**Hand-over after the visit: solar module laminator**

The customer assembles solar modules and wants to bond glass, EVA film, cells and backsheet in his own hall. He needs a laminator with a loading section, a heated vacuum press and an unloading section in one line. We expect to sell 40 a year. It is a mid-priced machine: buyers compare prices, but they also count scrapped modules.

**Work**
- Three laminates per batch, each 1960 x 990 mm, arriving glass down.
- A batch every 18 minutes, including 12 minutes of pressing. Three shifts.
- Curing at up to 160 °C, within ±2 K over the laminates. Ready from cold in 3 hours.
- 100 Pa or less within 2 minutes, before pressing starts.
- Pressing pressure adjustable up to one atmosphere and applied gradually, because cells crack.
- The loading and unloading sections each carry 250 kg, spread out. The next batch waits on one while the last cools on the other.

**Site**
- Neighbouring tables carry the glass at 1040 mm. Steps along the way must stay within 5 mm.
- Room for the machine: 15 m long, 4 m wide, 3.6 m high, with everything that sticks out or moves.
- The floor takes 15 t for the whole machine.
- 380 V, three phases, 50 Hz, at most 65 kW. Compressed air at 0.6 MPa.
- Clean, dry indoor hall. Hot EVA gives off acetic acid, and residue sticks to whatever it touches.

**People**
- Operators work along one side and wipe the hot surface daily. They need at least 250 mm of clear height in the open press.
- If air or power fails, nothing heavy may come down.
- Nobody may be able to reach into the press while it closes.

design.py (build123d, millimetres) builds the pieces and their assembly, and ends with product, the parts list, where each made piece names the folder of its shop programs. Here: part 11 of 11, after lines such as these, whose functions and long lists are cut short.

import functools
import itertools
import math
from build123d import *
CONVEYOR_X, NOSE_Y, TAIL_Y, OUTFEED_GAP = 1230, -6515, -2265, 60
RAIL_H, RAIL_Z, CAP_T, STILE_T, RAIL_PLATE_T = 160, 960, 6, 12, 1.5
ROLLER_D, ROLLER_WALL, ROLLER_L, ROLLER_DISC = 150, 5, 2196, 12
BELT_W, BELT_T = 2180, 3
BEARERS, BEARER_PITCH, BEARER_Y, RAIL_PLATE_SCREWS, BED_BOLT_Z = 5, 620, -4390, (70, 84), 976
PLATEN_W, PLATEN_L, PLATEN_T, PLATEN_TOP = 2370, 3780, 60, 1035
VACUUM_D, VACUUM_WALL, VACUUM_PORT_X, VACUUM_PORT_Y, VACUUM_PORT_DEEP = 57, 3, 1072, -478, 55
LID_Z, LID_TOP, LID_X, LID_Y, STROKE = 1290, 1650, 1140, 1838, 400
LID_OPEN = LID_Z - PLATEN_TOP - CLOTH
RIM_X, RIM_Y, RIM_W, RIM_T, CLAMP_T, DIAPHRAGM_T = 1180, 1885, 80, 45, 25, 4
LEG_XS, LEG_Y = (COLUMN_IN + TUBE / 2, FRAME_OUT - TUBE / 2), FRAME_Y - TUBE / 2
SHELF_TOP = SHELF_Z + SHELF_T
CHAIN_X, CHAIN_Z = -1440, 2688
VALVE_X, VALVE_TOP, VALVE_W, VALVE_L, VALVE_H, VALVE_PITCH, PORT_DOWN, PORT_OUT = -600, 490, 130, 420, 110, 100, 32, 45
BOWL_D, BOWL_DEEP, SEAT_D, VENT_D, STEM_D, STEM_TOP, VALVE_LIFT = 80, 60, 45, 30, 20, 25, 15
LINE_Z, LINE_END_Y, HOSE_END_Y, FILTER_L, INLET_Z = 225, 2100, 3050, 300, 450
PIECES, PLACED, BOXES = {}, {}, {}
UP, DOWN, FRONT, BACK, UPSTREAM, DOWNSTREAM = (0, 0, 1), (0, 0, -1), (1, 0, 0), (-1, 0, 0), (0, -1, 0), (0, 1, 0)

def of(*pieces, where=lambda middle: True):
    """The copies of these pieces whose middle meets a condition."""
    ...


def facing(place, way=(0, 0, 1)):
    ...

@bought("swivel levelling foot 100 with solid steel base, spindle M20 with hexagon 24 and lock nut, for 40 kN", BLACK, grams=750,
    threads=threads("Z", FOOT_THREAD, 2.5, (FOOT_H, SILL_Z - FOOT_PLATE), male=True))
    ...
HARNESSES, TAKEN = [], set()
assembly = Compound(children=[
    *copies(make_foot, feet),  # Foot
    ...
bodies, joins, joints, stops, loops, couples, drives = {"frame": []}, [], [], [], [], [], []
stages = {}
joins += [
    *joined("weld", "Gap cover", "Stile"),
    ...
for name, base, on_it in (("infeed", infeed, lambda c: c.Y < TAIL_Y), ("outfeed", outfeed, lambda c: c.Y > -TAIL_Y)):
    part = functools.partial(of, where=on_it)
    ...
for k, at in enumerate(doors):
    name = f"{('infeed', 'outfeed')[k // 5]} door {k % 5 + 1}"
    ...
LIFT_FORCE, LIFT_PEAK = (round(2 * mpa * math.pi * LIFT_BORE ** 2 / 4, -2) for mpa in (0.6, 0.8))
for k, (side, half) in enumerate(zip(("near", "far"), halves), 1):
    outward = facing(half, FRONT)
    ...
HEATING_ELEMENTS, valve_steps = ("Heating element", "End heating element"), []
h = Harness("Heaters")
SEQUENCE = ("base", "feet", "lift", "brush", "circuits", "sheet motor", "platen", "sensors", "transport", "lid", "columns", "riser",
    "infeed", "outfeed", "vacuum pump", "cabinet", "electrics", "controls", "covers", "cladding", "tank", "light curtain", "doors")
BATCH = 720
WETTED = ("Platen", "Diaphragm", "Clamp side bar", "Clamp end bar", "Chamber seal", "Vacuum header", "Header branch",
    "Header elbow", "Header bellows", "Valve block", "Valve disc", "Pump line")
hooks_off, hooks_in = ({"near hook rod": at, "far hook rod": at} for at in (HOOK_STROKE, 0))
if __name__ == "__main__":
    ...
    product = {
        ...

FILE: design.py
        "pieces": PIECES,
        "bodies": bodies, "joins": joins, "joints": joints, "stops": stops, "loops": loops, "couples": couples, "drives": drives,
        "tools": [
            {"on": "Infeed belt-1", "at": [0, BEARER_Y, RAIL_Z + ROLLER_D / 2 + BELT_T], "payload_kg": 300},
            {"on": "Platen-1", "at": [0, 0, PLATEN_TOP], "payload_kg": 300},
            {"on": "Outfeed belt-1", "at": [0, OUTFEED_GAP - BEARER_Y, RAIL_Z + ROLLER_D / 2 + BELT_T], "payload_kg": 300},
            {"on": "Diaphragm-1", "at": [0, 0, LID_Z + CLAMP_T], "payload_kg": 0},
        ],
        # Supplies
        #   380 V, three phases, 96 A: gland, main switch, distribution block; earth to the mounting plate, all three frames and every load
        #   220 V, 1 A: a control breaker for the power supply, another for both fans, 3G0.75 each
        #   24 V, 5.1 A: power supply, for controller, touch screen, relays, valves, sensors and lamps
        #   Air at 0.6 MPa: coupling plug under the service hood, hose 16, filter regulator; then valve island, dump valve, lift valve
        # Loads; their cables leave the cabinet by the grommet and lie in the trays
        #   Four heating elements, 18 A each, 4G10 silicone (good for 70 A) to each pair: heater contactor, then for each pair
        #     a breaker of 50 A and a solid-state relay of 75 A; relays and inverters have 80 and 74 of free air above them
        #   Vacuum pump, 11.5 A, 4G2.5; oil pump, 5 A, 4G1.5: a starter each
        #   Three gearmotors, 1.5 A each, 4G1.5 screened: drive breaker, two contactors in series, an inverter each on the RS-485
        #   Lift cylinders: lift valve, 3x0.5. Hooks, brush and four vacuum valves: valve island, 7x0.5. Both from controller outputs
        #   Dump valve, 5x0.5: two outputs of the safety relay, given while the controller asks for the lid; it also feeds the rod locks
        #   Vent throttle, 3x0.34 screened: analogue module. The brush is down for the first 900 of each index, until the pull bar is past
        #   Beacon, 2x0.5, and stack light, 4x0.5: controller outputs, up the near column
        # Inputs
        #   Four stop buttons, four guard switches, two light curtains and a scanner in front, two scanners behind, 4x0.5: safety relay,
        #     which drops both drive contactors, both halves of the dump valve and the valves' outputs
        #   Reset, the lower half of the third double button, in sight of the press: safety relay alone; it starts nothing
        #   Start button, 2x1; double buttons and selectors, 16x0.5: controller inputs
        #   A reed switch on each hook's cylinder, 2x0.5: controller inputs; the lid is lowered only with both hooks clear
        #   Auxiliary contacts of both starters and the heater contactor: controller inputs; of the drive contactors and
        #     the dump valve's spools: safety relay
        #   Two pressure sensors, 2x0.34 screened; platen and oil thermocouples, type K: analogue module
        #   Third thermocouple: temperature limiter, which drops the heater contactor. Touch screen, 4x0.5 screened: RS-485
        "cables": [],
        "harnesses": [harness.entry() for harness in HARNESSES],
        "order": [step for stage in SEQUENCE for step in stages[stage]],
        "show": [
            {"move": {"infeed motor": BATCH, "sheet motor": BATCH}, "seconds": 1.2},
            {"move": hooks_off, "seconds": 0.3},
            {"move": {"lid": -LID_OPEN}, "seconds": 1.2},
            {"move": {"lower suction valve": VALVE_LIFT, "upper suction valve": VALVE_LIFT}, "seconds": 0.3},
            {"move": {"upper suction valve": 0, "upper vent valve": VALVE_LIFT}, "seconds": 0.3},
            {"move": {"upper vent valve": 0, "upper suction valve": VALVE_LIFT, "lower suction valve": 0, "lower vent valve": VALVE_LIFT},
                "seconds": 0.3},
            {"move": {"lid": STROKE - LID_OPEN}, "seconds": 1.4},
            {"move": {"sheet motor": 2 * BATCH, "outfeed motor": BATCH}, "seconds": 1.2},
            {"move": {"lid": 0, "upper suction valve": 0, "lower vent valve": 0}, "seconds": 0.5},
            {"move": hooks_in, "seconds": 0.3},
        ],
        # Stresses by beam and plate formulae, in MPa. Under vacuum: lid roof 37, its cross ribs 90, platen 25, its beams 56
        #   (the platen rises 1.1 in the middle, and pulls an M20 with 41 kN). At 2 bar: heater shell 84
        #   With the lid hung on them: hooks 76, catch pins 124. Under the rated load: bed bearers 55
        #   The base as one frame, under platen, columns and lid: posts 80, column tables 47, base beams 37, sills 30, cross beams 25
        "carries": [{"on": [deck], "newtons": 3000} for deck in of("Slider deck", "Platen")],
        "fills": [{"in": "Heater shell-1", "of": "mineral oil", "litres": 150}, {"in": "Tank floor-1", "of": "mineral oil", "litres": 80}],
        "spec": {
            "grams": 12000000,
            "size": [3600, 13300, 3190], "volts": 380, "watts": 58000,
            "mates": [[c, name, list(PLACED[c].position), facing(PLACED[c], DOWN)]
                      for name, flanges in (("KF50 flange", ("Lower port", "Line flange")), ("KF40 flange", ("Upper port", "Riser flange")))
                      for c in of(*flanges)],
            "vacuum": of(*WETTED, "Lid roof", "Vacuum riser"), "mbar": 1, "wetted": of(*WETTED), "meets": ["acetic acid"],
            "range_c": [30, 180],
            "hot": {"Platen-1": 180, **{c: 200 for c in of(*HEATING_ELEMENTS)}},
            "loads": [{"in": "Heater shell-1", "bar": 2}],
            "work": [{"drive": "lid", "by": "fluid", "out": "lid", "travel": STROKE, "newtons": 3000, "rated": LIFT_FORCE}],
            "flows": [
                {"of": "air", "bar": 1, "in": mouth, "out": [VALVE_X, LINE_END_Y - 100, LINE_Z], "open": {valve: VALVE_LIFT},
                    "shut": {valve: 0}, "bore": 12}
                for valve, mouth in (("lower suction valve", [VACUUM_PORT_X, VACUUM_PORT_Y, PLATEN_TOP - 25]),
                    ("upper suction valve", [CHAIN_X, -LEG_Y, SHELF_TOP]))],
        },
    }
